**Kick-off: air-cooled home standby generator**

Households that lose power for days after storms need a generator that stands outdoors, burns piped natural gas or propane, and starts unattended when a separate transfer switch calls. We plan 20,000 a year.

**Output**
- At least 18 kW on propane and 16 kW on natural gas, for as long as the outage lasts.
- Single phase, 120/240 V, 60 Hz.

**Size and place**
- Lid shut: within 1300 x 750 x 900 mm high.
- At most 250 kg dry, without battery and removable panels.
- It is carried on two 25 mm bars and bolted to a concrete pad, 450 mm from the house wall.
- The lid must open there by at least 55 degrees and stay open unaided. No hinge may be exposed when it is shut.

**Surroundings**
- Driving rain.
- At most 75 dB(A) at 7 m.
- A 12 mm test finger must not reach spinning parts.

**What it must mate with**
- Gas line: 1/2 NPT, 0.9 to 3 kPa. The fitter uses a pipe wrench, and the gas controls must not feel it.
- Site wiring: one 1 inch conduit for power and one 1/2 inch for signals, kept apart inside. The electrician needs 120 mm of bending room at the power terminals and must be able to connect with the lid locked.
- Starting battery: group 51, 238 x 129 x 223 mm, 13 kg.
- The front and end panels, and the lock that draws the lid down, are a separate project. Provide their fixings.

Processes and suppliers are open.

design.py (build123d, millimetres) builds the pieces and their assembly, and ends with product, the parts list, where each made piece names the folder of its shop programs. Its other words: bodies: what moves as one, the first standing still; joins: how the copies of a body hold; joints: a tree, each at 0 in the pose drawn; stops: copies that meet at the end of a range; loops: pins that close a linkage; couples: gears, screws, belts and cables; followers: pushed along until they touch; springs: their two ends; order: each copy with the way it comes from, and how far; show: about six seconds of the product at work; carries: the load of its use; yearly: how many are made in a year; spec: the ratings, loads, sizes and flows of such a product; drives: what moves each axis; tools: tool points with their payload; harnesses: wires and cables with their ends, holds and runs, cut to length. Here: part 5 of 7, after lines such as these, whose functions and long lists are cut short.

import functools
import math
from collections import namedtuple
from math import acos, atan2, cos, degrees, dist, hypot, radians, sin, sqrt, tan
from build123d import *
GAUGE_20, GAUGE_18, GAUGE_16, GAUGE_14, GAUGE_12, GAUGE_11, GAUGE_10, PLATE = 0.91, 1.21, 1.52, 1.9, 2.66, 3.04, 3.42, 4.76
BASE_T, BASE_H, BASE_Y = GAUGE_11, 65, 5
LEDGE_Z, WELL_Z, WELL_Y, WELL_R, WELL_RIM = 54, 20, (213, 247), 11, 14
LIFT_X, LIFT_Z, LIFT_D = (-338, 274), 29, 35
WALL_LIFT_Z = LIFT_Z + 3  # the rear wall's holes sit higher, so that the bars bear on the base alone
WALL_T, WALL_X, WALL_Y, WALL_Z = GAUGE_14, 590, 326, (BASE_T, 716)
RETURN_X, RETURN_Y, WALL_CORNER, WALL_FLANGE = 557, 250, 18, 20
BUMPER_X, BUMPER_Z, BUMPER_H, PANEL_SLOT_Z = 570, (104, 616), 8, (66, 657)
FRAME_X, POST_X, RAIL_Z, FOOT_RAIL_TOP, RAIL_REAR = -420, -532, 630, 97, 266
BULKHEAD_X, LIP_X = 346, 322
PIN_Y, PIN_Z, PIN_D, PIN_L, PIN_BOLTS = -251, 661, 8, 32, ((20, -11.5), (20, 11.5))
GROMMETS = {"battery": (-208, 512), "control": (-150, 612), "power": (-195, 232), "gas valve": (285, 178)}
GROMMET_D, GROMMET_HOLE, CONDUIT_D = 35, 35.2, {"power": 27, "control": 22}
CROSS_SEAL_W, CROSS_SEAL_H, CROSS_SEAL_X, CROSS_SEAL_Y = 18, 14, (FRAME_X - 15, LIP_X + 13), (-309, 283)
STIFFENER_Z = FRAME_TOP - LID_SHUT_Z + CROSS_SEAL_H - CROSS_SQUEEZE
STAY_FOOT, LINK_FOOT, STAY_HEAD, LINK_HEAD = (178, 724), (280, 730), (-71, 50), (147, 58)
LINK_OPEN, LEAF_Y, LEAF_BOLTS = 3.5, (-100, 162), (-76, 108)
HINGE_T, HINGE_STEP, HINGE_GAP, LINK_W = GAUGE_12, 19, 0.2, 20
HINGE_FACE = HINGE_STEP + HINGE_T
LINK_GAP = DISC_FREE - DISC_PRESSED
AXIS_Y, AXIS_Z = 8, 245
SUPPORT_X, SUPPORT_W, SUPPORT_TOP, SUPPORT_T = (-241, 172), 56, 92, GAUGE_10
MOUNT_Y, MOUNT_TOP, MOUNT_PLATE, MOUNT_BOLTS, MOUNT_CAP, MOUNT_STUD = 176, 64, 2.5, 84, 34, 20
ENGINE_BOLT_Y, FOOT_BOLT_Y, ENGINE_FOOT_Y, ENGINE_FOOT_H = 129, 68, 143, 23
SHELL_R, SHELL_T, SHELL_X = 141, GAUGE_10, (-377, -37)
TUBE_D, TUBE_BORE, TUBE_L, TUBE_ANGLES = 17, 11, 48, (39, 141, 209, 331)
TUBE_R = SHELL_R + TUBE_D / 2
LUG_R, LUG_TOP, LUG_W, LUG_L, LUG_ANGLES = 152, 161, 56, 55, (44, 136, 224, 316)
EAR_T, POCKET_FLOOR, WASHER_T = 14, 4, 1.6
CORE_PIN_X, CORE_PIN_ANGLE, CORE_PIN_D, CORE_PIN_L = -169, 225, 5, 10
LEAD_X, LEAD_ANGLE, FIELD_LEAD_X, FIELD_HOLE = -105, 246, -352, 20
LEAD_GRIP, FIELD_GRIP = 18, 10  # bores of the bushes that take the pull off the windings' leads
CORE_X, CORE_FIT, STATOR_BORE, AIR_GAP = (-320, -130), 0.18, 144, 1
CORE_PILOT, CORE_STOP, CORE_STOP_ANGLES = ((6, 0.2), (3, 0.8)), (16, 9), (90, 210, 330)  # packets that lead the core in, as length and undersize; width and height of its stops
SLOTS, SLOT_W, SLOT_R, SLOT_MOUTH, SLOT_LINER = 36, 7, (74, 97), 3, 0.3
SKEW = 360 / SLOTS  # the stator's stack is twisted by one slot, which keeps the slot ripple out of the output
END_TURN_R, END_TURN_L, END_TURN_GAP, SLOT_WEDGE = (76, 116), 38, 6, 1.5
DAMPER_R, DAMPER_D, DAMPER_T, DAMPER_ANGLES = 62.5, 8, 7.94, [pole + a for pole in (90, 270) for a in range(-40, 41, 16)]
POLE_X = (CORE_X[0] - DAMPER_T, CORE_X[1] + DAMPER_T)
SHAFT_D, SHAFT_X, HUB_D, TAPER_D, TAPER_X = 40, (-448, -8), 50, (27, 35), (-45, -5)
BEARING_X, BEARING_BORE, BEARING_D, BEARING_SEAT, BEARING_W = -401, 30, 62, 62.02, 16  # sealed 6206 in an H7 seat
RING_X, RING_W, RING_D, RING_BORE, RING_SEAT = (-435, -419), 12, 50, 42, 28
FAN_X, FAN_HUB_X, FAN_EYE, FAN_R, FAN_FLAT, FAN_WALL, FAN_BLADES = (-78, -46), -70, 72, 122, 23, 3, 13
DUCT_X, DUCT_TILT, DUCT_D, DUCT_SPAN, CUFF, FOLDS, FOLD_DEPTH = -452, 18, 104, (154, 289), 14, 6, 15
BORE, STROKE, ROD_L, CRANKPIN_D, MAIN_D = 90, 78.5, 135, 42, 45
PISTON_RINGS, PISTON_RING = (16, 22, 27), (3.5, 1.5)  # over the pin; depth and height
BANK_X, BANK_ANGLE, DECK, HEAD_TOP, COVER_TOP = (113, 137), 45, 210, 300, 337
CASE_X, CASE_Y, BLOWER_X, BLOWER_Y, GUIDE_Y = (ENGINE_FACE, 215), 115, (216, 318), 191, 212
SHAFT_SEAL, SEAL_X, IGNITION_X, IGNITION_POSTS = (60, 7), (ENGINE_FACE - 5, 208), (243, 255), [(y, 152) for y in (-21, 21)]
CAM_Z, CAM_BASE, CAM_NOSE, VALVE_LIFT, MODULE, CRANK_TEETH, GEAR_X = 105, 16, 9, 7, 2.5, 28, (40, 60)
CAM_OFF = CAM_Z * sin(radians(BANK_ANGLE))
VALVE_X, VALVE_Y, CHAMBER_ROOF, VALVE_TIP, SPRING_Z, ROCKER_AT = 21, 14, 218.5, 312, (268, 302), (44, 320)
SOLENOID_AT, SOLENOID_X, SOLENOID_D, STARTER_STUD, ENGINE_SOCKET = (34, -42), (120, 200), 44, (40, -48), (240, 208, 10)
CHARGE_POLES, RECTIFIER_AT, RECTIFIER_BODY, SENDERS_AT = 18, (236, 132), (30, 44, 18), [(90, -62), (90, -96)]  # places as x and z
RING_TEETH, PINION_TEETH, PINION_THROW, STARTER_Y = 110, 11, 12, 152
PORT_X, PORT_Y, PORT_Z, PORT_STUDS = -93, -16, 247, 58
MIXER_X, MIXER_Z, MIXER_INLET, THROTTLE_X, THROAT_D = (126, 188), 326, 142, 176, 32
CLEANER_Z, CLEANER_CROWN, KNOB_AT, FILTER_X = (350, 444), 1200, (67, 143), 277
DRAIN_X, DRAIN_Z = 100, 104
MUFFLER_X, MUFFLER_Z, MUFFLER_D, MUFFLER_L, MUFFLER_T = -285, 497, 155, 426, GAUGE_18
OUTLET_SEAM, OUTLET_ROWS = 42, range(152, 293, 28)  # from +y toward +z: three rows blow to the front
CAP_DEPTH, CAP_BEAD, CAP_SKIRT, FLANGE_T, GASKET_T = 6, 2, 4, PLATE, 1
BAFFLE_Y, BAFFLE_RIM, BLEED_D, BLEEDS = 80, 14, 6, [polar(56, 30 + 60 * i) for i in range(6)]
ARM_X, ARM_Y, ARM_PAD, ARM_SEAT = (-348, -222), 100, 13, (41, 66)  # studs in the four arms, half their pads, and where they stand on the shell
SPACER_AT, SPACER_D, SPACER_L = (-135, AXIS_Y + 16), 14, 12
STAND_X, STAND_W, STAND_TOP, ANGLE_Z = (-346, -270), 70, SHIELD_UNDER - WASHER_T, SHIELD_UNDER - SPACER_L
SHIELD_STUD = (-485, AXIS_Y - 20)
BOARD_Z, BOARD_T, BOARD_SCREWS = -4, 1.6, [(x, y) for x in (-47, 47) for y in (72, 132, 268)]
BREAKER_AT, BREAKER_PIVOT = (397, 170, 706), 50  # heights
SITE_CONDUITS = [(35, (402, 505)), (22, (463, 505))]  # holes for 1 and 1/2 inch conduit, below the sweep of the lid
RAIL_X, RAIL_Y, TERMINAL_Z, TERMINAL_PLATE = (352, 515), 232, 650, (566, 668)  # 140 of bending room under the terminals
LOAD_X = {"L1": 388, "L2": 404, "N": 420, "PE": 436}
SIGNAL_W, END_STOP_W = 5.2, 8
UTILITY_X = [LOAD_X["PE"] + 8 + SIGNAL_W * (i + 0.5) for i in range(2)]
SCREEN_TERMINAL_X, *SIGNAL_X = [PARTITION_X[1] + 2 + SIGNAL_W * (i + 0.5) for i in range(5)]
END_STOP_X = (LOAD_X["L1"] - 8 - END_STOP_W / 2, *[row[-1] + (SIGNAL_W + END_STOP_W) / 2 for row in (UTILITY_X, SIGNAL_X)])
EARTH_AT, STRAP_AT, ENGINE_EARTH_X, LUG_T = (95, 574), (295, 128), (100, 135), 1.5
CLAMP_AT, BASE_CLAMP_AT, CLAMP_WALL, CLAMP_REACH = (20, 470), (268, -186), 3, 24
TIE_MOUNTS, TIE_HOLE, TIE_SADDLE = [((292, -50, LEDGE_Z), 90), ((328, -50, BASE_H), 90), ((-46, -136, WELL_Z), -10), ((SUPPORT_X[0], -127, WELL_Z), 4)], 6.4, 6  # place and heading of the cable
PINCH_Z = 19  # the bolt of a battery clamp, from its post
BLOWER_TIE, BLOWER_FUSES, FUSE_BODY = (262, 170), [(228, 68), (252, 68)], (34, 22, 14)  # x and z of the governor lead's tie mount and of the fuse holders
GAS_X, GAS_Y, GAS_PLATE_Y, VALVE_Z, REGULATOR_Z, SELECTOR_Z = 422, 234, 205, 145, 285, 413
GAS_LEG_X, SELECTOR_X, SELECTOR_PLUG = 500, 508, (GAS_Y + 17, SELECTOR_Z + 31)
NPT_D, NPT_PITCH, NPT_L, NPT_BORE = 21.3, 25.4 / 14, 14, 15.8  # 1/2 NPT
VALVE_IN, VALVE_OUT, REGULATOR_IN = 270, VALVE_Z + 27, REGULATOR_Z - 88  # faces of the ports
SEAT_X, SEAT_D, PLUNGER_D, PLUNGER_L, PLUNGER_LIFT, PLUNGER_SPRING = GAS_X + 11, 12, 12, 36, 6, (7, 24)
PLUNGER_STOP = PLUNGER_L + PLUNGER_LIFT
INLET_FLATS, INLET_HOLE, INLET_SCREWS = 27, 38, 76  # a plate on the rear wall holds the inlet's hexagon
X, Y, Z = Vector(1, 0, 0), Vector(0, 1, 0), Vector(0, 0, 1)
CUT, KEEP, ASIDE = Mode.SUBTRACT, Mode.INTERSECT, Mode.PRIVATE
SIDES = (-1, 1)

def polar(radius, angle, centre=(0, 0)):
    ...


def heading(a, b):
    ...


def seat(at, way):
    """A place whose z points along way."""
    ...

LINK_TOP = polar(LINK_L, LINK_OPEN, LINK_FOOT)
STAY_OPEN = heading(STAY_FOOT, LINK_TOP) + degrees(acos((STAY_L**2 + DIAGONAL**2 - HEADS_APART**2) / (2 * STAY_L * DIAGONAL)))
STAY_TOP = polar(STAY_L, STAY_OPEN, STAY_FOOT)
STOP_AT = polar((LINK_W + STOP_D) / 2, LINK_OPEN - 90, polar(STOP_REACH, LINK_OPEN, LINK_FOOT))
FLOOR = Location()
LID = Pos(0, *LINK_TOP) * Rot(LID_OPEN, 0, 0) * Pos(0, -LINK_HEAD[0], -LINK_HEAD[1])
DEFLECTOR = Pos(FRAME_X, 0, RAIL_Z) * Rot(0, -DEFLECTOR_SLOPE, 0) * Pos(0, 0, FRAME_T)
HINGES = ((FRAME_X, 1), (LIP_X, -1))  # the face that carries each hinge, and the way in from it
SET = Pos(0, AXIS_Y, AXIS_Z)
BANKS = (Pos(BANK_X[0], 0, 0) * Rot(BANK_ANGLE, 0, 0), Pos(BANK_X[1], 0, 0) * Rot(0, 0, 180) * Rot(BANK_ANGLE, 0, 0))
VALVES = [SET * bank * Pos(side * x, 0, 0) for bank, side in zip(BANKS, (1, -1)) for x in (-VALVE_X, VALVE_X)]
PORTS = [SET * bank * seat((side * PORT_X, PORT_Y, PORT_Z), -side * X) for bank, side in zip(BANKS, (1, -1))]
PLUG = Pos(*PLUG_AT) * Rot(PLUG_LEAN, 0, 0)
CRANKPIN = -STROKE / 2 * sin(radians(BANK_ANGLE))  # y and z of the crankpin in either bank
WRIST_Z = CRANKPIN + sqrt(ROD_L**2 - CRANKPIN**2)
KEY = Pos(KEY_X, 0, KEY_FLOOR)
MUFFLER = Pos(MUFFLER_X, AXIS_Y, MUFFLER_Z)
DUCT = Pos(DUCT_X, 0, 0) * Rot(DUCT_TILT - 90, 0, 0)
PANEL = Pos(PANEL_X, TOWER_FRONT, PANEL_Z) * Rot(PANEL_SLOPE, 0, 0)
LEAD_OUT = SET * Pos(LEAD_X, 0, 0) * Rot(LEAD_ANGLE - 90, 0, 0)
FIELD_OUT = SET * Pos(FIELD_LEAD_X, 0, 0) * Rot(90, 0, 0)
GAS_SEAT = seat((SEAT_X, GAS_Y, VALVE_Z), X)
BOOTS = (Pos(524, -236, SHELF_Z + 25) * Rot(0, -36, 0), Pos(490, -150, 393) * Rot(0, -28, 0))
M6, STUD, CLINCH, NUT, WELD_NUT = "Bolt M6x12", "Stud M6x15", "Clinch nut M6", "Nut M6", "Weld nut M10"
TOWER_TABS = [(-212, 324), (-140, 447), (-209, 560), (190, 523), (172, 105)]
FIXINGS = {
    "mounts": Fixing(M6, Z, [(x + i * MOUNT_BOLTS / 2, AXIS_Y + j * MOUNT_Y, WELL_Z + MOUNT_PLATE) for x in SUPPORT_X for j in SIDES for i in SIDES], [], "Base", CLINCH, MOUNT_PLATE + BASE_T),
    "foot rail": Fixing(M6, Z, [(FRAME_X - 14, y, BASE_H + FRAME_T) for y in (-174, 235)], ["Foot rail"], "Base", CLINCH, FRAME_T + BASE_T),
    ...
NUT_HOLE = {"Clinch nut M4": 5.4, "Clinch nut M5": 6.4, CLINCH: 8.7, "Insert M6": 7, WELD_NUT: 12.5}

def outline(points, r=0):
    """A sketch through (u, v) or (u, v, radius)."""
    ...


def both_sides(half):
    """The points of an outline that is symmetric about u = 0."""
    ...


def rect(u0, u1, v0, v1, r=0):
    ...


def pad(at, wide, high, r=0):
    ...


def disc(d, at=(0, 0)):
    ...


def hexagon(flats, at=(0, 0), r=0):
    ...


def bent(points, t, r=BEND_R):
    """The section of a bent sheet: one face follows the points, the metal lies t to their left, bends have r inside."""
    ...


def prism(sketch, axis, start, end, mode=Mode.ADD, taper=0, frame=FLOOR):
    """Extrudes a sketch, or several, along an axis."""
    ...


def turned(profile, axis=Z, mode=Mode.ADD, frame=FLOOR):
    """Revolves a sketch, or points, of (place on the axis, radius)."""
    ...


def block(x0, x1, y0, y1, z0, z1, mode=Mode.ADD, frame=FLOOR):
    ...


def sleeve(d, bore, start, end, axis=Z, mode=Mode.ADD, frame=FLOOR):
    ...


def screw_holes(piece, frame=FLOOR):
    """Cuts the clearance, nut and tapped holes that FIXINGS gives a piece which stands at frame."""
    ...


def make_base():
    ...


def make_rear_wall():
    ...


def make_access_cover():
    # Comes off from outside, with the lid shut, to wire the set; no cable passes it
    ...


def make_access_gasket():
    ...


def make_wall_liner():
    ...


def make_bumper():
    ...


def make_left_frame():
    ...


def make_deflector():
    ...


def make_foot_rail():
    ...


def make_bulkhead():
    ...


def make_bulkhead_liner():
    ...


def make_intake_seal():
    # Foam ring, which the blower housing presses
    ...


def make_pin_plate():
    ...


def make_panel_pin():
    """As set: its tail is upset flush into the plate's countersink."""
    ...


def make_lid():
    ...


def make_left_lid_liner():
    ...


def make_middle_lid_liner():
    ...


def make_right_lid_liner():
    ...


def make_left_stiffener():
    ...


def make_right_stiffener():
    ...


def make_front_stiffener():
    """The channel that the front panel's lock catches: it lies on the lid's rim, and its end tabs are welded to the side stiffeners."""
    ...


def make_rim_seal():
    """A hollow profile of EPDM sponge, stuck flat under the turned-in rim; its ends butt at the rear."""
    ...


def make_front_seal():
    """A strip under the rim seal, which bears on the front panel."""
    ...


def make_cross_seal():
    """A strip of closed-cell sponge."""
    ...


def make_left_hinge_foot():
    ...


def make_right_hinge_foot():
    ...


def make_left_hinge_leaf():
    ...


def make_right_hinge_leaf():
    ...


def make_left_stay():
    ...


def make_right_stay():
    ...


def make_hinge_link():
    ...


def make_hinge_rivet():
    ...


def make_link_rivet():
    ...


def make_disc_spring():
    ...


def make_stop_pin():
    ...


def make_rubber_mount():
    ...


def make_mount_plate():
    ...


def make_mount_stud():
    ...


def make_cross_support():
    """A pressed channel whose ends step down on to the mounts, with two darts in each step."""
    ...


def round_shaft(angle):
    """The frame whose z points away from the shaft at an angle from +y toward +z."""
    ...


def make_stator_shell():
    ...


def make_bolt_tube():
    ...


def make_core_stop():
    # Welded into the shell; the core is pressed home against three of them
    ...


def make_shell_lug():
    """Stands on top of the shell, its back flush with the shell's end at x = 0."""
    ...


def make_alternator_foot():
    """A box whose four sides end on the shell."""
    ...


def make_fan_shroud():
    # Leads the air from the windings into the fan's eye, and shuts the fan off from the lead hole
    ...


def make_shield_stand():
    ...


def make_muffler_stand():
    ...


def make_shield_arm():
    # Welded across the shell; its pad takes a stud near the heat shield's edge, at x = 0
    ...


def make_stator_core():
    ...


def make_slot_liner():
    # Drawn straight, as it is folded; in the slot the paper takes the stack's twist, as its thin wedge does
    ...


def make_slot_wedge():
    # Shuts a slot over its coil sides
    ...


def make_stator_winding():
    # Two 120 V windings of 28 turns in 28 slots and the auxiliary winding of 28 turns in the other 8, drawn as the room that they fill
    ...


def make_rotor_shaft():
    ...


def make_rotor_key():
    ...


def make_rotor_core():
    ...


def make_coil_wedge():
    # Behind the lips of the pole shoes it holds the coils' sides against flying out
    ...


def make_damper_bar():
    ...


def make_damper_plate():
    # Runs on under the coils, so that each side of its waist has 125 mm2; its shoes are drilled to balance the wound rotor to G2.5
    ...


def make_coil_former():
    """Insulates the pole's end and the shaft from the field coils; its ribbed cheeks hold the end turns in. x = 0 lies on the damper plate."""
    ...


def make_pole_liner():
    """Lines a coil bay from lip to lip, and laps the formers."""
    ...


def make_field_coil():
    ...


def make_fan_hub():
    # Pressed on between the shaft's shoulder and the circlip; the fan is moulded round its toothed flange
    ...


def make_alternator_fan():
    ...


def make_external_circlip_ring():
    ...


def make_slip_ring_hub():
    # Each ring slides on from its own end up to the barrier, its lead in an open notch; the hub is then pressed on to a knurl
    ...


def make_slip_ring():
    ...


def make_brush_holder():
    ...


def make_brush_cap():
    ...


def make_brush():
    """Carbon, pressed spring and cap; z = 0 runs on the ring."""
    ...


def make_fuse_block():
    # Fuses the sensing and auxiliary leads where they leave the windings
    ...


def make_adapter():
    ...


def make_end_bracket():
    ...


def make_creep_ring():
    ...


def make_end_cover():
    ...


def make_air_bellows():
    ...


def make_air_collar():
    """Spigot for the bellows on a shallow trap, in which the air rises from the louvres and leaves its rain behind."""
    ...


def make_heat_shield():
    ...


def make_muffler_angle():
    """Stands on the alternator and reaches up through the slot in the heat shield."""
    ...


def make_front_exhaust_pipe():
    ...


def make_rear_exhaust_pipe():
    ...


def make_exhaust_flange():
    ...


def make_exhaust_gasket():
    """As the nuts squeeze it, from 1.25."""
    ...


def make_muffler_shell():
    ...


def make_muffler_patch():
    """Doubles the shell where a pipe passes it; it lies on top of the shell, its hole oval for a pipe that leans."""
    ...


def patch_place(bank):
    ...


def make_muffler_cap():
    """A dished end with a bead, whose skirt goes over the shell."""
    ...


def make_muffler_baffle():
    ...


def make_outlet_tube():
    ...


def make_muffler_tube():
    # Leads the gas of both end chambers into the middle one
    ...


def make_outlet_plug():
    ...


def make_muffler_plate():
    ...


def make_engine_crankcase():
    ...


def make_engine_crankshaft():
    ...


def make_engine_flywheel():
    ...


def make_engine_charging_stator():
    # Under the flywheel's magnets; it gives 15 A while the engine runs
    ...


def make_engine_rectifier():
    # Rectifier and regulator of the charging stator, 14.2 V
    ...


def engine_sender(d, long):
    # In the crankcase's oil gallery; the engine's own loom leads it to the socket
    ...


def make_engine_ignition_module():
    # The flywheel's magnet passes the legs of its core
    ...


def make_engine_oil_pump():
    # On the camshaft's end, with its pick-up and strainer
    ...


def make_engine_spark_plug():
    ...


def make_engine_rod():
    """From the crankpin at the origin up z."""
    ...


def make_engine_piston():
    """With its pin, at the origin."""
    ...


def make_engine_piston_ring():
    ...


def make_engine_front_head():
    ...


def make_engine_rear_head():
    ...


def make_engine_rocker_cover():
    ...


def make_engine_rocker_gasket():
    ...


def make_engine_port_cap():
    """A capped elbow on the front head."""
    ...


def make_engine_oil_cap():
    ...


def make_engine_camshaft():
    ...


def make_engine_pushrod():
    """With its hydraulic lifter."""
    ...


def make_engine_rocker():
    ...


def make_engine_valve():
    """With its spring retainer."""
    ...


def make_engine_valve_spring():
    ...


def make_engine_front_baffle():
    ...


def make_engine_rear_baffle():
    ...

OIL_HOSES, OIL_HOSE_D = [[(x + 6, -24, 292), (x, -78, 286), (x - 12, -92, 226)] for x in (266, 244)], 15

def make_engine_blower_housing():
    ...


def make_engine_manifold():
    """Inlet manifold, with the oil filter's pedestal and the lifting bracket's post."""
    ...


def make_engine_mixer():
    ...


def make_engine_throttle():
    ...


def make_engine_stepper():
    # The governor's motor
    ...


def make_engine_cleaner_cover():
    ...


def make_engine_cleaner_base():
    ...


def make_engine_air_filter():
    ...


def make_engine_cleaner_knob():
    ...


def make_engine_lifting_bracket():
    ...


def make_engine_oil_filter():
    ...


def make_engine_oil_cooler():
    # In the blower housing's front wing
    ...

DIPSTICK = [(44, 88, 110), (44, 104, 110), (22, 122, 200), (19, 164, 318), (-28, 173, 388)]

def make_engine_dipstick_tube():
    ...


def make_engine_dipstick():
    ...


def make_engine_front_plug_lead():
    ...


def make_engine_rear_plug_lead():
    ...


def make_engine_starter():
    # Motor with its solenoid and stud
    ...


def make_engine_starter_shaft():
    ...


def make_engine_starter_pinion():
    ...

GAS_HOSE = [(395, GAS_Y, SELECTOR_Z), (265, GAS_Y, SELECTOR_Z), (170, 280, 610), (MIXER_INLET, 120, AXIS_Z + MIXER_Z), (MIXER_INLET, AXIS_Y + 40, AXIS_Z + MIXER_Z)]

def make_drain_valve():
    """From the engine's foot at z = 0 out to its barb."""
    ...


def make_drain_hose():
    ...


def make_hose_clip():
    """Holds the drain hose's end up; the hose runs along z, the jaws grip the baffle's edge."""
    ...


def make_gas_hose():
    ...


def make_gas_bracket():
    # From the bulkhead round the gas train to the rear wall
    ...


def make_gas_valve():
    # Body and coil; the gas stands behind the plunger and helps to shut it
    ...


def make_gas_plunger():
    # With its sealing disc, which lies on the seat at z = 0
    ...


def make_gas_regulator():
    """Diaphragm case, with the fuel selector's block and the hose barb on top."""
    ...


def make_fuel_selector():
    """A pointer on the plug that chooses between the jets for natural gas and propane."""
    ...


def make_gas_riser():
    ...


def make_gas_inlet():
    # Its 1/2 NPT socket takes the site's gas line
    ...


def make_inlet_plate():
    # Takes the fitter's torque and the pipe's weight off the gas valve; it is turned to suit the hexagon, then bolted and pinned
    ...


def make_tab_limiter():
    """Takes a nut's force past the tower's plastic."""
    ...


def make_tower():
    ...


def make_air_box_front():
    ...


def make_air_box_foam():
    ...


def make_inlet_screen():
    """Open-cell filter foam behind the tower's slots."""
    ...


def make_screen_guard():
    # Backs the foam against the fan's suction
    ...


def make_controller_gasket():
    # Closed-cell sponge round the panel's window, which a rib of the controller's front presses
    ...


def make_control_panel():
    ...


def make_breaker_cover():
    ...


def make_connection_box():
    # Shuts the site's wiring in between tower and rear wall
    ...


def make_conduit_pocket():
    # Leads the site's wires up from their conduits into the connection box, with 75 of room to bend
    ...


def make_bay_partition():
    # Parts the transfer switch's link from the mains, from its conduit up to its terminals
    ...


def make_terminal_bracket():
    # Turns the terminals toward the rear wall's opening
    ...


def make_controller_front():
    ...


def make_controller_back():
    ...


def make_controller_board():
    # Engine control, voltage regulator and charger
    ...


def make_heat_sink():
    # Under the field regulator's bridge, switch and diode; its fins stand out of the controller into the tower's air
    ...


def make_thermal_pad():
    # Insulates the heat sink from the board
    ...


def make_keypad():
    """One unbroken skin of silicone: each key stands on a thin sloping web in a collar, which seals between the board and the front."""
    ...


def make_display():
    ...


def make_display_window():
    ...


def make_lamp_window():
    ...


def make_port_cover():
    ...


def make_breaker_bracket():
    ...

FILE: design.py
def make_breaker_case():
    with BuildPart() as case:
        prism(outline(both_sides([(50, 0), (50, 44), (27, 50), (27, 59)])), X, -18, 18)
        prism([pad((s * 9, 16), 12, 14) for s in SIDES], Y, -50, -38, CUT)
        prism([pad((s * 9, 16), 12, 14) for s in SIDES], Y, 50, 38, CUT)
        prism(disc(14.1, (0, BREAKER_PIVOT)), X, -15.1, 15.1, CUT)
        block(-0.4, 0.4, -50, 50, 58, 59, CUT)  # seam between the poles
        for a in (-18, 0, 18):
            block(-15.1, 15.1, -3, 3, 0, 16, CUT, frame=Pos(0, 0, BREAKER_PIVOT) * Rot(a, 0, 0))
        screw_holes("Breaker case", Pos(*BREAKER_AT))
    return case.part


def make_breaker_handle():
    with BuildPart() as handle:
        prism(disc(14), X, -15, 15)
        for s in SIDES:
            prism(rect(-3, 3, 0, 20, 2), X, s * 4, s * 14)
        prism(disc(4, (0, 16.5)), X, -15, 15)  # ties the two poles
    return handle.part


def make_terminal_rail():
    """DIN rail 35 x 7.5, along x, its back on z = 0."""
    half = (RAIL_X[1] - RAIL_X[0]) / 2
    with BuildPart() as rail:
        prism(bent(both_sides([(17.5, 6.5), (13.5, 6.5), (13.5, 0)]), -1, 0.5), X, -half, half)
        prism([pad((p[0] - sum(RAIL_X) / 2, 0), 15, 5.3, 2.6) for p in FIXINGS["rail"].points], Z, 0, 1, CUT)
    return rail.part


def rail_terminal(wide, high, deep, key=0):
    """On a 35 mm DIN rail along x, whose face is at z = 5.5; key: across the flats of its screws' sockets."""
    with BuildPart() as terminal:
        prism(pad((0, 0), wide, high), Z, 0, 0.75 * deep + 5.5)
        prism(pad((0, 0), wide, 0.7 * high), Z, 0, deep + 5.5)
        prism(pad((0, 0), wide, 32), Z, 0, 5.5, CUT)
        prism(pad((0, 0), wide, 35.2), Z, 4.3, 5.5, CUT)
        entry = 0.55 * 0.75 * deep + 5.5
        prism([pad((0, s * high / 2), wide / 2, 16) for s in SIDES], Z, entry - 4, entry + 4, CUT)
        prism([disc(0.65 * wide, (0, s * high / 4)) for s in SIDES], Z, 0.85 * deep, deep + 5.5, CUT)  # wells of the screws or release buttons
        prism([hexagon(key, (0, s * high / 4)) if key else pad((0, s * high / 4), 0.1 * wide, 0.5 * wide) for s in SIDES], Z, 0.85 * deep - (key or 1), deep, CUT)
    return terminal.part


def make_battery_boot():
    """The cap faces -y and is open behind; the cable leaves along z."""
    with BuildPart() as boot:
        turned([(-13, 0), (-13, 17.5, 3), (15, 18.5), (15, 0)], Y)
        prism(pad((0, 1), 33, 26, 11), Z, 0, 46)
        prism(disc(17), Z, 46, 62, taper=4)
        prism(disc(31), Y, -10, 15, CUT)
        prism(pad((0, 0), 16, 14, 2), Z, 0, 42, CUT)
        block(-7.4, 7.4, 0, 15, 0, 42, CUT)  # the lips snap over the clamp's barrel
        block(-13.5, 13.5, -6, 15, 0, PINCH_Z + 6, CUT)
        prism(disc(10.6), Z, 42, 62, CUT)
    return boot.part


def post_clamp(d):
    """For a battery post of taper 1 in 9."""
    with BuildPart() as clamp:
        prism(disc(30), Y, -7, 7)
        prism(pad((0, 0), 16, 14, 2), Z, 0, 42)
        turned([(7, 0), (7, d / 2), (-7, d / 2 - 14 / 18), (-7, 0)], Y, CUT)
        block(-1, 1, -7, 7, 0, PINCH_Z + 9, CUT)
        prism(disc(6, (0, PINCH_Z)), X, -13, 13)  # pinch bolt and nut
        for s in SIDES:
            prism(hexagon(10, (0, PINCH_Z)), X, s * 8, s * 12.5)
    return clamp.part


# ---------------------------------------------------------------- standard parts

HEXAGON = {6: (10, 6.6, 14.2, 1.1), 8: (13, 8.1, 18, 1.2), 10: (15, 9.2, 22, 1.5), 12: (16, 11.5, 26, 1.8)}  # flats, height, flange and its edge, DIN 6921
PAN_HEAD = {2.9: (5.5, 2.4), 3: (5.6, 2.4), 4: (8, 3.1), 5: (9.5, 3.7)}
CAP_HEAD = {8: (13, 6), 10: (16, 8)}  # diameter and key, ISO 4762
CLINCH_BODY = {4: (7.9, 2), 5: (8.7, 2), 6: (11, 4)}
LOCK_NUT_H = 11.1  # M8, DIN 6926


def flanged_hexagon(d, high):
    flats, _, flange, edge = HEXAGON[d]
    prism(hexagon(flats), Z, 0, high)
    turned([(0, 0), (0, flange / 2), (edge, flange / 2), (edge + 0.22 * (flange - flats), flats / 2 - 0.1), (edge + 0.22 * (flange - flats), 0)])


def shank(d, length):
    turned([(0, 0), (0, d / 2), (d / 6 - length, d / 2), (-length, d / 3), (-length, 0)])


def screw(d, length):
    with BuildPart() as part:
        shank(d, length)
        if d in HEXAGON:
            flanged_hexagon(d, HEXAGON[d][1])
        else:
            head, high = PAN_HEAD[d]
            turned([(0, 0), (0, head / 2), (high, head / 2, 0.6 * high), (high, 0)])
            for wide, long in ((0.2, 0.95), (0.95, 0.2)):
                prism(pad((0, 0), wide * d, long * d), Z, high / 3, high, CUT)
    return part.part


def stud(d, length):
    with BuildPart() as part:
        prism(disc(d), Z, 0, length)
        chamfer(part.edges().group_by(Axis.Z)[-1], d / 10)
    return part.part


def cap_screw(d, length):
    head, key = CAP_HEAD[d]
    with BuildPart() as part:
        shank(d, length)
        turned([(0, 0), (0, head / 2), (d, head / 2, d / 10), (d, 0)])
        prism(hexagon(key), Z, d / 2, d, CUT)
    return part.part


def make_core_pin():
    with BuildPart() as pin:
        shank(CORE_PIN_D, CORE_PIN_L)
        turned([(0, 0), (0, 4.4), (3, 4.4, 2.6), (3, 0)])
    return pin.part


def make_weld_nut():
    with BuildPart() as nut:
        prism(hexagon(17), Z, 0, 7)
        prism(disc(NUT_HOLE[WELD_NUT]), Z, -1, 0)
        prism(disc(10), Z, -1, 7, CUT)
    return nut.part


def flange_nut(d):
    with BuildPart() as nut:
        flanged_hexagon(d, d)
        prism(disc(d), Z, 0, d, CUT)
    return nut.part


def make_lock_nut():
    with BuildPart() as nut:
        add(flange_nut(8))
        turned([(8, 4), (8, 6.2), (LOCK_NUT_H, 6.2, 1.4), (LOCK_NUT_H, 4)])
    return nut.part


def plain_nut(d, flats, high):
    with BuildPart() as nut:
        prism(hexagon(flats), Z, 0, high)
        prism(disc(d), Z, 0, high, CUT)
    return nut.part


def clinch_nut(d):
    body, high = CLINCH_BODY[d]
    with BuildPart() as nut:
        sleeve(body, d, 0, high)
        sleeve(NUT_HOLE[f"Clinch nut M{d}"], d, -0.9, 0)
    return nut.part


def ring(d, bore, start, end):
    with BuildPart() as part:
        sleeve(d, bore, start, end)
    return part.part


def grommet(hole, bore, flange, panel, lip):
    """The panel's face lies on z = 0; the lip that is pushed through has a lead-in."""
    with BuildPart() as part:
        turned([(lip, bore / 2, 0.4), (lip, flange / 2, 0.9), (0, flange / 2, 0.9), (0, hole / 2), (-panel, hole / 2), (-panel, flange / 2, 0.5), (-panel - lip, flange / 2 - lip, 0.5), (-panel - lip, bore / 2, 0.4)])
    return part.part


def blind_grommet(hole):
    """Shuts the hole of a conduit or lifting bar while it is empty."""
    with BuildPart() as part:
        add(grommet(hole, hole - 5, hole + 4, 2, 2))
        prism(disc(hole), Z, 0.5, 2)
    return part.part


def bulkhead_grommet(bore):
    return grommet(GROMMET_D, bore, 42, 2, 2.2)


def cable_clamp(d):
    """On a wall at x = 0; the conduit runs along z."""
    centre = (d / 2 + CLAMP_WALL, 0)
    with BuildPart() as clamp:
        prism(disc(d + 2 * CLAMP_WALL, centre), Z, -7.5, 7.5)
        prism(rect(-1, CLAMP_REACH + 8, -7.5, 7.5, 2), X, 0, 2)
        prism(disc(d, centre), Z, -7.5, 7.5, CUT)
        prism(disc(6.4, (CLAMP_REACH, 0)), X, 0, 2, CUT)
    return clamp.part


def barbed_stem():
    turned([(0, 0), (0, TIE_HOLE / 2 - 0.05), (-BASE_T, TIE_HOLE / 2 - 0.05), (-BASE_T, TIE_HOLE / 2 + 0.4), (-BASE_T - 5, TIE_HOLE / 2 - 1), (-BASE_T - 5, 0)])
    block(-0.8, 0.8, -6, 6, -BASE_T - 5, 0, CUT)


def make_tie_mount():
    """A saddle with a barbed stem; the cable runs along x."""
    with BuildPart() as mount:
        prism(pad((0, 0), 14, 10, 2), Z, 0, TIE_SADDLE)
        block(-3, 3, -6, 6, 1.5, TIE_SADDLE - 2, CUT)
        barbed_stem()
    return mount.part


def make_fuse_holder():
    # Its cap, over the fuse, stands beside the two tabs
    long, wide, high = FUSE_BODY
    with BuildPart() as holder:
        prism(pad((0, 0), long, wide, 3), Z, 0, high)
        prism(pad((8, 0), 12, wide - 2, 3), Z, high, high + 14, taper=2)
        barbed_stem()
    return holder.part


def hose_clamp(d):
    with BuildPart() as clamp:
        sleeve(d + 1.4, d, -4.5, 4.5)
        block(-7, 7, d / 2 + 0.2, d / 2 + 7, -4.5, 4.5)
    return clamp.part


# ---------------------------------------------------------------- assembly

def heads(name):
    """Where the copies of a screw sit."""
    return [f.frame * seat(at, -f.way if "Stud" in name else f.way) for f in FIXINGS.values() if f.screw == name for at in f.points]


def backs(name):
    """Where the copies of a nut or insert sit."""
    return [f.frame * seat(Vector(at) - f.way * f.grip, f.way if "Insert" in name else -f.way) for f in FIXINGS.values() if f.nut == name for at in f.points]


def copies(places, piece):
    return [place * piece for place in places]


MOUNTS = [Pos(x, AXIS_Y + s * MOUNT_Y, WELL_Z) for x in SUPPORT_X for s in SIDES]
PINS = [Pos(x, PIN_Y, PIN_Z) for x in (FRAME_X, BULKHEAD_X)]
BAR_X = [x + way * (HINGE_FACE + HINGE_GAP) for x, way in HINGES]
LINK_X = [x + way * (HINGE_FACE + LINK_GAP) for x, way in HINGES]
STAY_PIVOTS, LINK_PIVOTS = [[seat((x + way * HINGE_FACE, *at), way * X) for x, way in HINGES for at in ends] for ends in ((STAY_FOOT, STAY_TOP), (LINK_FOOT, LINK_TOP))]
STUD_NUTS = [p * Pos(0, s * PORT_STUDS / 2, GASKET_T + FLANGE_T) for p in PORTS for s in SIDES]
STARTER, THROTTLE, CAMSHAFT = SET * Pos(0, STARTER_Y, 0), SET * Pos(THROTTLE_X, 0, MIXER_Z), SET * Pos(0, 0, CAM_Z)
TOGGLE = Pos(*BREAKER_AT) * Pos(0, 0, BREAKER_PIVOT)
SELECTOR = Pos(SELECTOR_X, GAS_Y, SELECTOR_Z)
DRAIN = seat((DRAIN_X, AXIS_Y - ENGINE_FOOT_Y, DRAIN_Z), -Y)
BEARING = SET * seat((BEARING_X, 0, 0), X)
CORE_PIN = SET * round_shaft(CORE_PIN_ANGLE) * Pos(CORE_PIN_X, 0, SHELL_R)
INLET_PINS = [seat((GAS_X, WALL_Y + GAUGE_11, VALVE_Z + s * INLET_SCREWS / 2), Y) for s in SIDES]  # the same pins lock the inlet plate
BATTERY_STUD = STARTER * seat((SOLENOID_X[0], *STARTER_STUD), -X)
CLAMPS = {"power": Pos(BULKHEAD_X, *CLAMP_AT), "control": Plane(origin=(*BASE_CLAMP_AT, LEDGE_Z), x_dir=Z, z_dir=Y).location}
PASSES = {name: seat((BULKHEAD_X, *at), X) for name, at in {**GROMMETS, "gas hose": (GAS_Y, SELECTOR_Z)}.items()}
SADDLES = [*[Pos(*at) * Rot(0, 0, turn) for at, turn in TIE_MOUNTS], SET * Plane(origin=(BLOWER_TIE[0], BLOWER_Y, BLOWER_TIE[1]), x_dir=Z, z_dir=Y).location]
ENTRIES = [seat((x, WALL_Y, z), Y) for _, (x, z) in SITE_CONDUITS]
BAR_HOLES = [seat((x, WALL_Y, WALL_LIFT_Z), Y) for x in LIFT_X]  # as wide as the load conduit's
FUSES = [SET * Plane(origin=(x, BLOWER_Y, z), x_dir=Z, z_dir=Y).location for x, z in BLOWER_FUSES]
SENDERS = [SET * seat((x, CASE_Y, z), Y) for x, z in SENDERS_AT]
PATCHES = [MUFFLER * place for place in (patch_place(0), patch_place(1), Rot(0, -90, 0))]
THROUGH_BOLT = 435


def in_slots(radius):
    """Where straight strips lie that follow the skewed slots at a radius."""
    middle, lean = sum(CORE_X) / 2, degrees(atan2(radius * radians(SKEW), CORE_X[1] - CORE_X[0]))
    return [SET * Rot(360 * i / SLOTS - SKEW / 2, 0, 0) * Pos(middle, 0, 0) * Rot(0, -lean, 0) * Pos(-middle, 0, 0) for i in range(SLOTS)]


def on_rail(x, off):
    return Plane(origin=(x, RAIL_Y + off, TERMINAL_Z), x_dir=X, z_dir=Y).location


if __name__ == "__main__":
    assembly = Compound(children=[
        FLOOR * make_base(),  # Base-1
        FLOOR * make_rear_wall(),  # Rear wall-1
        *copies([ENTRIES[0], *BAR_HOLES], blind_grommet(SITE_CONDUITS[0][0])),  # Load blank
        ENTRIES[1] * blind_grommet(SITE_CONDUITS[1][0]),  # Signal blank-1
        FLOOR * make_access_cover(),  # Access cover-1
        FLOOR * make_access_gasket(),  # Access gasket-1
        FLOOR * make_wall_liner(),  # Wall liner-1
        *copies([seat((s * BUMPER_X, RETURN_Y, z), -Y) for s in SIDES for z in BUMPER_Z], make_bumper()),  # Bumper
        FLOOR * make_left_frame(),  # Left frame-1
        DEFLECTOR * make_deflector(),  # Deflector-1
        FLOOR * make_foot_rail(),  # Foot rail-1
        FLOOR * make_bulkhead(),  # Bulkhead-1
        FLOOR * make_bulkhead_liner(),  # Bulkhead liner-1
        SET * make_intake_seal(),  # Intake seal-1
        *copies(PINS, make_pin_plate()),  # Pin plate
        *copies([pin * Rot(0, 90, 0) for pin in PINS], make_panel_pin()),  # Panel pin
        *copies([place for name, place in PASSES.items() if name not in CONDUIT_D], bulkhead_grommet(28)),  # Grommet
        PASSES["power"] * bulkhead_grommet(CONDUIT_D["power"]),  # Power grommet-1
        PASSES["control"] * bulkhead_grommet(CONDUIT_D["control"]),  # Control grommet-1
        LID * make_lid(),  # Lid-1
        LID * make_left_lid_liner(),  # Left lid liner-1
        LID * make_middle_lid_liner(),  # Middle lid liner-1
        LID * make_right_lid_liner(),  # Right lid liner-1
        LID * make_left_stiffener(),  # Left stiffener-1
        LID * make_right_stiffener(),  # Right stiffener-1
        LID * make_front_stiffener(),  # Front stiffener-1
        LID * make_rim_seal(),  # Rim seal-1
        LID * make_front_seal(),  # Front seal-1
        *copies([LID * Pos(x, 0, STIFFENER_Z) for x in CROSS_SEAL_X], make_cross_seal()),  # Cross seal
        FLOOR * make_left_hinge_foot(),  # Left hinge foot-1
        FLOOR * make_right_hinge_foot(),  # Right hinge foot-1
        LID * make_left_hinge_leaf(),  # Left hinge leaf-1
        LID * make_right_hinge_leaf(),  # Right hinge leaf-1
        Pos(BAR_X[0], *STAY_FOOT) * Rot(STAY_OPEN, 0, 0) * make_left_stay(),  # Left stay-1
        Pos(BAR_X[1], *STAY_FOOT) * Rot(STAY_OPEN, 0, 0) * make_right_stay(),  # Right stay-1
        *copies([Pos(x, *LINK_FOOT) * Rot(LINK_OPEN, 0, 0) for x in (LINK_X[0], LINK_X[1] - HINGE_T)], make_hinge_link()),  # Hinge link
        *copies(STAY_PIVOTS, make_hinge_rivet()),  # Hinge rivet

        *copies(LINK_PIVOTS, make_link_rivet()),  # Link rivet
        *copies(LINK_PIVOTS, make_disc_spring()),  # Disc spring
        *copies([seat((x + way * HINGE_FACE, *STOP_AT), way * X) for x, way in HINGES], make_stop_pin()),  # Stop pin
        *copies(MOUNTS, make_mount_plate()),  # Mount plate
        *copies(MOUNTS, make_rubber_mount()),  # Rubber mount
        *copies(MOUNTS, make_mount_stud()),  # Mount stud
        *copies([Pos(x, AXIS_Y, MOUNT_TOP) for x in SUPPORT_X], make_cross_support()),  # Cross support
        SET * make_stator_shell(),  # Stator shell-1
        LEAD_OUT * Pos(0, 0, SHELL_R) * grommet(GROMMET_D, LEAD_GRIP, 41, 5, 2.5),  # Lead grommet-1
        FIELD_OUT * Pos(0, 0, SHELL_R) * grommet(FIELD_HOLE, FIELD_GRIP, 24, 4, 2),  # Field grommet-1
        *copies([SET * Pos(SHELL_X[1], *polar(TUBE_R, a)) for a in TUBE_ANGLES], make_bolt_tube()),  # Bolt tube
        *copies([SET * Pos(SHELL_X[0], 0, 0) * round_shaft(a) for a in LUG_ANGLES], make_shell_lug()),  # Shell lug
        SET * make_alternator_foot(),  # Alternator foot-1
        SET * make_fan_shroud(),  # Fan shroud-1
        SET * make_shield_stand(),  # Shield stand-1
        SET * make_muffler_stand(),  # Muffler stand-1
        *copies([SET * Pos(x, 0, 0) * Rot(0, 0, turn) for turn in (180, 0) for x in ARM_X], make_shield_arm()),  # Shield arm
        *copies([SET * round_shaft(a) for a in CORE_STOP_ANGLES], make_core_stop()),  # Core stop
        SET * make_stator_core(),  # Stator core-1
        *copies([CORE_PIN, *INLET_PINS], make_core_pin()),  # Core pin
        *copies(in_slots(sum(SLOT_R) / 2), make_slot_liner()),  # Slot liner
        *copies(in_slots(SLOT_R[0] + SLOT_WEDGE / 2), make_slot_wedge()),  # Slot wedge
        SET * make_stator_winding(),  # Stator winding-1
        SET * make_rotor_shaft(),  # Rotor shaft-1
        SET * KEY * make_rotor_key(),  # Rotor key-1
        SET * make_rotor_core(),  # Rotor core-1
        *copies([SET * Pos(0, *polar(DAMPER_R, a)) for a in DAMPER_ANGLES], make_damper_bar()),  # Damper bar
        *copies([SET * Pos(x, 0, 0) for x in (POLE_X[0], CORE_X[1])], make_damper_plate()),  # Damper plate
        *copies([SET * Pos(x, 0, 0) * Rot(0, 0, a) for x, a in zip(POLE_X, (180, 0))], make_coil_former()),  # Coil former
        *copies([SET, SET * Rot(180, 0, 0)], make_pole_liner()),  # Pole liner
        *copies([SET, SET * Rot(180, 0, 0)], make_field_coil()),  # Field coil
        *copies([SET, SET * Rot(180, 0, 0)], make_coil_wedge()),  # Coil wedge
        SET * make_fan_hub(),  # Fan hub-1
        SET * make_alternator_fan(),  # Alternator fan-1
        SET * seat((FAN_X[1], 0, 0), X) * make_external_circlip_ring(),  # Fan circlip-1
        SET * make_slip_ring_hub(),  # Slip ring hub-1
        *copies([SET * Pos(x, 0, 0) for x in RING_X], make_slip_ring()),  # Slip ring
        SET * seat((SHAFT_X[0], 0, 0), -X) * ring(24, 13, 0, 2.5),  # Washer M12-1
        SET * seat((SHAFT_X[0] - 2.5, 0, 0), -X) * screw(12, THROUGH_BOLT),  # Through bolt-1
        BEARING * ring(40.2, BEARING_BORE, 0, BEARING_W),  # Bearing inner ring-1
        BEARING * ring(BEARING_D, 40.4, 0, BEARING_W),  # Bearing outer ring-1
        BEARING * Pos(0, 0, BEARING_W / 2) * make_creep_ring(),  # Bearing O-ring-1
        SET * make_brush_holder(),  # Brush holder-1
        SET * make_brush_cap(),  # Brush cap-1
        *copies([SET * Pos(x, 0, RING_D / 2) for x in RING_X], make_brush()),  # Brush
        SET * make_fuse_block(),  # Fuse block-1
        SET * make_adapter(),  # Adapter-1
        SET * make_end_bracket(),  # End bracket-1
        SET * make_end_cover(),  # End cover-1
        SET * DUCT * make_air_bellows(),  # Air bellows-1
        SET * DUCT * Pos(0, 0, DUCT_SPAN[0] + 6) * Rot(0, 0, -90) * hose_clamp(DUCT_D + 4),  # Bellows clamp-1
        SET * DUCT * Pos(0, 0, DUCT_SPAN[1] - 6) * Rot(0, 0, 90) * hose_clamp(DUCT_D + 4),  # Collar clamp-1
        FLOOR * make_air_collar(),  # Air collar-1
        FLOOR * make_heat_shield(),  # Heat shield-1
        Pos(*SHIELD_STUD, STAND_TOP) * ring(12, 6.4, 0, WASHER_T),  # Washer M6-1
        Pos(*SPACER_AT, ANGLE_Z) * ring(SPACER_D, 6.4, 0, SPACER_L),  # Shield spacer-1
        FLOOR * make_muffler_angle(),  # Muffler angle-1
        MUFFLER * make_muffler_shell(),  # Muffler shell-1
        *copies(PATCHES, make_muffler_patch()),  # Muffler patch
        *copies([MUFFLER * Rot(0, 0, a) * Pos(0, MUFFLER_L / 2, 0) for a in (180, 0)], make_muffler_cap()),  # Muffler cap
        *copies([MUFFLER * Rot(0, 0, a) * Pos(0, BAFFLE_Y, 0) for a in (180, 0)], make_muffler_baffle()),  # Muffler baffle
        MUFFLER * Rot(0, 0, 90) * make_muffler_tube(),  # Muffler tube-1
        MUFFLER * Rot(OUTLET_SEAM + 90, 0, 0) * make_outlet_tube(),  # Outlet tube-1
        MUFFLER * make_outlet_plug(),  # Outlet plug-1
        MUFFLER * make_muffler_plate(),  # Muffler plate-1
        MUFFLER * make_front_exhaust_pipe(),  # Front exhaust pipe-1
        MUFFLER * make_rear_exhaust_pipe(),  # Rear exhaust pipe-1
        *copies([port * Pos(0, 0, GASKET_T) for port in PORTS], make_exhaust_flange()),  # Exhaust flange
        *copies(PORTS, make_exhaust_gasket()),  # Exhaust gasket
        SET * make_engine_crankcase(),  # Engine crankcase-1
        SET * make_engine_crankshaft(),  # Engine crankshaft-1
        SET * make_engine_flywheel(),  # Engine flywheel-1
        SET * make_engine_charging_stator(),  # Engine charging stator-1
        SET * make_engine_rectifier(),  # Engine rectifier-1
        SENDERS[0] * engine_sender(20, 24),  # Engine oil switch-1
        SENDERS[1] * engine_sender(12, 20),  # Engine temperature sensor-1
        *copies([SET * seat((x, 0, 0), X) for x in SEAL_X], ring(SHAFT_SEAL[0], MAIN_D, 0, SHAFT_SEAL[1])),  # Engine shaft seal
        *copies([SET * Rot(-s * BANK_ANGLE, 0, 0) for s in SIDES], make_engine_ignition_module()),  # Engine ignition module
        *copies([SET * bank * PLUG for bank in BANKS], make_engine_spark_plug()),  # Engine spark plug
        SET * make_engine_oil_pump(),  # Engine oil pump-1
        *copies([SET * bank * Pos(0, CRANKPIN, CRANKPIN) * Rot(heading((CRANKPIN, CRANKPIN), (0, WRIST_Z)) - 90, 0, 0) for bank in BANKS], make_engine_rod()),  # Engine rod
        *copies([SET * bank * Pos(0, 0, WRIST_Z) for bank in BANKS], make_engine_piston()),  # Engine piston
        *copies([SET * bank * Pos(0, 0, WRIST_Z + z) * Rot(0, 0, 120 * i) for bank in BANKS for i, z in enumerate(PISTON_RINGS)], make_engine_piston_ring()),  # Engine piston ring
        SET * BANKS[0] * make_engine_front_head(),  # Engine front head-1
        SET * BANKS[1] * make_engine_rear_head(),  # Engine rear head-1
        *copies([SET * bank for bank in BANKS], make_engine_rocker_cover()),  # Engine rocker cover
        *copies([SET * bank for bank in BANKS], make_engine_rocker_gasket()),  # Engine rocker gasket
        SET * Pos(BANK_X[0] - 62, -100, 238) * make_engine_port_cap(),  # Engine port cap-1
        SET * BANKS[0] * make_engine_oil_cap(),  # Engine oil cap-1
        CAMSHAFT * make_engine_camshaft(),  # Engine camshaft-1
        *copies([valve * Pos(0, CAM_OFF, 0) for valve in VALVES], make_engine_pushrod()),  # Engine pushrod
        *copies([valve * Pos(0, *ROCKER_AT) for valve in VALVES], make_engine_rocker()),  # Engine rocker
        *copies([valve * Pos(0, VALVE_Y, 0) for valve in VALVES], make_engine_valve()),  # Engine valve
        *copies([valve * Pos(0, VALVE_Y, SPRING_Z[0]) for valve in VALVES], make_engine_valve_spring()),  # Engine valve spring
        SET * make_engine_front_baffle(),  # Engine front baffle-1
        SET * make_engine_rear_baffle(),  # Engine rear baffle-1
        SET * make_engine_blower_housing(),  # Engine blower housing-1
        SET * make_engine_manifold(),  # Engine manifold-1
        SET * make_engine_mixer(),  # Engine mixer-1
        THROTTLE * make_engine_throttle(),  # Engine throttle-1
        THROTTLE * make_engine_stepper(),  # Engine stepper-1
        SET * make_engine_cleaner_base(),  # Engine cleaner base-1
        SET * make_engine_air_filter(),  # Engine air filter-1
        SET * make_engine_cleaner_cover(),  # Engine cleaner cover-1
        *copies([SET * Pos(KNOB_AT[0], s * KNOB_AT[1], CLEANER_Z[1] - 22) for s in SIDES], make_engine_cleaner_knob()),  # Engine cleaner knob
        SET * make_engine_lifting_bracket(),  # Engine lifting bracket-1
        SET * Pos(FILTER_X, 4, 0) * make_engine_oil_filter(),  # Engine oil filter-1
        SET * make_engine_oil_cooler(),  # Engine oil cooler-1
        *copies([SET * seat(OIL_HOSES[0][0], Vector(OIL_HOSES[0][1]) - OIL_HOSES[0][0]) * Pos(0, 0, z) for z in (14, 22)], ring(OIL_HOSE_D + 2, OIL_HOSE_D, 0, 5)),  # Engine hose band
        SET * make_engine_dipstick_tube(),  # Engine dipstick tube-1
        SET * Plane(origin=DIPSTICK[-1], z_dir=Vector(DIPSTICK[-1]) - Vector(DIPSTICK[-2])).location * make_engine_dipstick(),  # Engine dipstick-1
        SET * make_engine_front_plug_lead(),  # Engine front plug lead-1
        SET * make_engine_rear_plug_lead(),  # Engine rear plug lead-1
        STARTER * make_engine_starter(),  # Engine starter-1
        STARTER * make_engine_starter_shaft(),  # Engine starter shaft-1
        STARTER * make_engine_starter_pinion(),  # Engine starter pinion-1
        DRAIN * make_drain_valve(),  # Drain valve-1
        FLOOR * make_drain_hose(),  # Drain hose-1
        DRAIN * Pos(0, 0, 51) * hose_clamp(17),  # Drain clamp-1
        Pos(225, -234, 320) * make_hose_clip(),  # Hose clip-1
        FLOOR * make_gas_bracket(),  # Gas bracket-1
        FLOOR * make_gas_valve(),  # Gas valve-1
        GAS_SEAT * make_gas_plunger(),  # Gas plunger-1
        GAS_SEAT * Pos(0, 0, PLUNGER_STOP - PLUNGER_SPRING[1]) * ring(PLUNGER_SPRING[0], 5.8, 0, PLUNGER_SPRING[1]),  # Gas valve spring-1
        FLOOR * make_gas_regulator(),  # Gas regulator-1
        SELECTOR * make_fuel_selector(),  # Fuel selector-1
        Pos(GAS_X, GAS_Y, VALVE_OUT - NPT_L) * make_gas_riser(),  # Gas riser-1
        seat((GAS_X, VALVE_IN - NPT_L, VALVE_Z), Y) * make_gas_inlet(),  # Gas inlet-1
        FLOOR * make_inlet_plate(),  # Inlet plate-1
        FLOOR * make_gas_hose(),  # Gas hose-1
        *copies([seat(Vector(GAS_HOSE[0]) - 12 * X, X), seat(Vector(GAS_HOSE[-1]) + 12 * Y, -Y)], hose_clamp(24)),  # Gas clamp
        FLOOR * make_tower(),  # Tower-1
        *copies([seat((BULKHEAD_X, *at), X) for at in TOWER_TABS], make_tab_limiter()),  # Tab limiter
        FLOOR * make_air_box_front(),  # Air box front-1
        FLOOR * make_air_box_foam(),  # Air box foam-1
        FLOOR * make_inlet_screen(),  # Inlet screen-1
        FLOOR * make_screen_guard(),  # Screen guard-1
        FLOOR * make_control_panel(),  # Control panel-1
        FLOOR * make_breaker_cover(),  # Breaker cover-1
        FLOOR * make_connection_box(),  # Connection box-1
        FLOOR * make_conduit_pocket(),  # Conduit pocket-1
        FLOOR * make_terminal_bracket(),  # Terminal bracket-1
        FLOOR * make_bay_partition(),  # Bay partition-1
        PANEL * make_controller_gasket(),  # Controller gasket-1
        PANEL * make_controller_front(),  # Controller front-1
        PANEL * make_controller_back(),  # Controller back-1
        PANEL * Pos(0, 0, BOARD_Z) * make_controller_board(),  # Controller board-1
        PANEL * make_thermal_pad(),  # Thermal pad-1
        PANEL * make_heat_sink(),  # Heat sink-1
        PANEL * make_keypad(),  # Keypad-1
        PANEL * make_display(),  # Display-1
        PANEL * make_display_window(),  # Display window-1
        PANEL * make_lamp_window(),  # Lamp window-1
        PANEL * make_port_cover(),  # Port cover-1
        FLOOR * make_breaker_bracket(),  # Breaker bracket-1
        Pos(*BREAKER_AT) * make_breaker_case(),  # Breaker case-1
        TOGGLE * Rot(-18, 0, 0) * make_breaker_handle(),  # Breaker handle-1
        on_rail(sum(RAIL_X) / 2, 0) * make_terminal_rail(),  # Terminal rail-1
        *copies([on_rail(x, 2) for x in LOAD_X.values()], rail_terminal(16, 60.2, 60, 4)),  # Load terminal
        *copies([on_rail(x, 2) for x in UTILITY_X + SIGNAL_X], rail_terminal(SIGNAL_W, 47.7, 42)),  # Signal terminal
        on_rail(SCREEN_TERMINAL_X, 2) * rail_terminal(SIGNAL_W, 47.7, 42),  # Screen terminal-1
        *copies([on_rail(x, 2) for x in END_STOP_X], rail_terminal(END_STOP_W, 44, 28)),  # End stop
        CLAMPS["power"] * cable_clamp(CONDUIT_D["power"]),  # Cable clamp-1
        CLAMPS["control"] * cable_clamp(CONDUIT_D["control"]),  # Control clamp-1
        *copies(SADDLES, make_tie_mount()),  # Tie mount
        FUSES[0] * make_fuse_holder(),  # Fuse holder-1
        FUSES[1] * make_fuse_holder(),  # Charge fuse holder-1
        BOOTS[0] * post_clamp(19.5),  # Positive clamp-1
        BOOTS[1] * post_clamp(17.9),  # Negative clamp-1
        BOOTS[0] * make_battery_boot(),  # Red boot-1
        BOOTS[1] * make_battery_boot(),  # Black boot-1
        *copies(heads(M6), screw(6, 12)),  # Bolt M6x12
        *copies(heads("Bolt M6x10"), screw(6, 10)),  # Bolt M6x10
        *copies(heads("Bolt M6x25"), screw(6, 25)),  # Bolt M6x25
        *copies(heads("Bolt M8x16"), screw(8, 16)),  # Bolt M8x16
        *copies(heads("Bolt M10x20"), screw(10, 20)),  # Bolt M10x20
        *copies(heads("Bolt M10x25"), screw(10, 25)),  # Bolt M10x25
        *copies(heads("Bolt M10x40"), screw(10, 40)),  # Bolt M10x40
        *copies(heads("Cap screw M8x25"), cap_screw(8, 25)),  # Cap screw M8x25
        *copies([head * Pos(0, 0, -WASHER_T) for head in heads("Cap screw M8x25")], ring(16, 8.4, 0, WASHER_T)),  # Washer M8
        *copies(heads("Cap screw M10x60"), cap_screw(10, 60)),  # Cap screw M10x60
        *copies(heads(STUD), stud(6, 15)),  # Stud M6x15
        *copies(heads("Stud M6x12"), stud(6, 12)),  # Stud M6x12
        *copies(heads("Stud M4x8"), stud(4, 8)),  # Stud M4x8
        *copies(heads("Screw M3x8"), screw(3, 8)),  # Screw M3x8
        *copies(heads("Screw M4x10"), screw(4, 10)),  # Screw M4x10
        *copies(heads("Screw M4x16"), screw(4, 16)),  # Screw M4x16
        *copies(heads("Screw M5x12"), screw(5, 12)),  # Screw M5x12
        *copies(heads("Black screw M5x10"), screw(5, 10)),  # Black screw M5x10
        *copies(heads("Tapping screw 2.9x9.5"), screw(2.9, 9.5)),  # Tapping screw 2.9x9.5
        *copies(heads("Tapping screw 2.9x13"), screw(2.9, 13)),  # Tapping screw 2.9x13
        *copies(backs("Nut M4"), plain_nut(4, 7, 3.2)),  # Nut M4
        *copies(backs(NUT), flange_nut(6)),  # Nut M6
        *copies([*backs("Nut M8"), *STUD_NUTS, BATTERY_STUD * Pos(0, 0, LUG_T)], flange_nut(8)),  # Nut M8
        *copies([mount * Pos(0, 0, MOUNT_TOP - WELL_Z + SUPPORT_T) for mount in MOUNTS], make_lock_nut()),  # Lock nut M8
        *copies(backs("Nut M10"), flange_nut(10)),  # Nut M10
        *copies(backs(WELD_NUT), make_weld_nut()),  # Weld nut M10
        *copies(backs("Clinch nut M4"), clinch_nut(4)),  # Clinch nut M4
        *copies(backs("Clinch nut M5"), clinch_nut(5)),  # Clinch nut M5
        *copies(backs(CLINCH), clinch_nut(6)),  # Clinch nut M6
        *copies(backs("Insert M6"), ring(7, 6, -8, 0)),  # Insert M6
    ])


# ---------------------------------------------------------------- pieces

def each(piece, last, first=1):
    return [f"{piece}-{i}" for i in range(first, last + 1)]
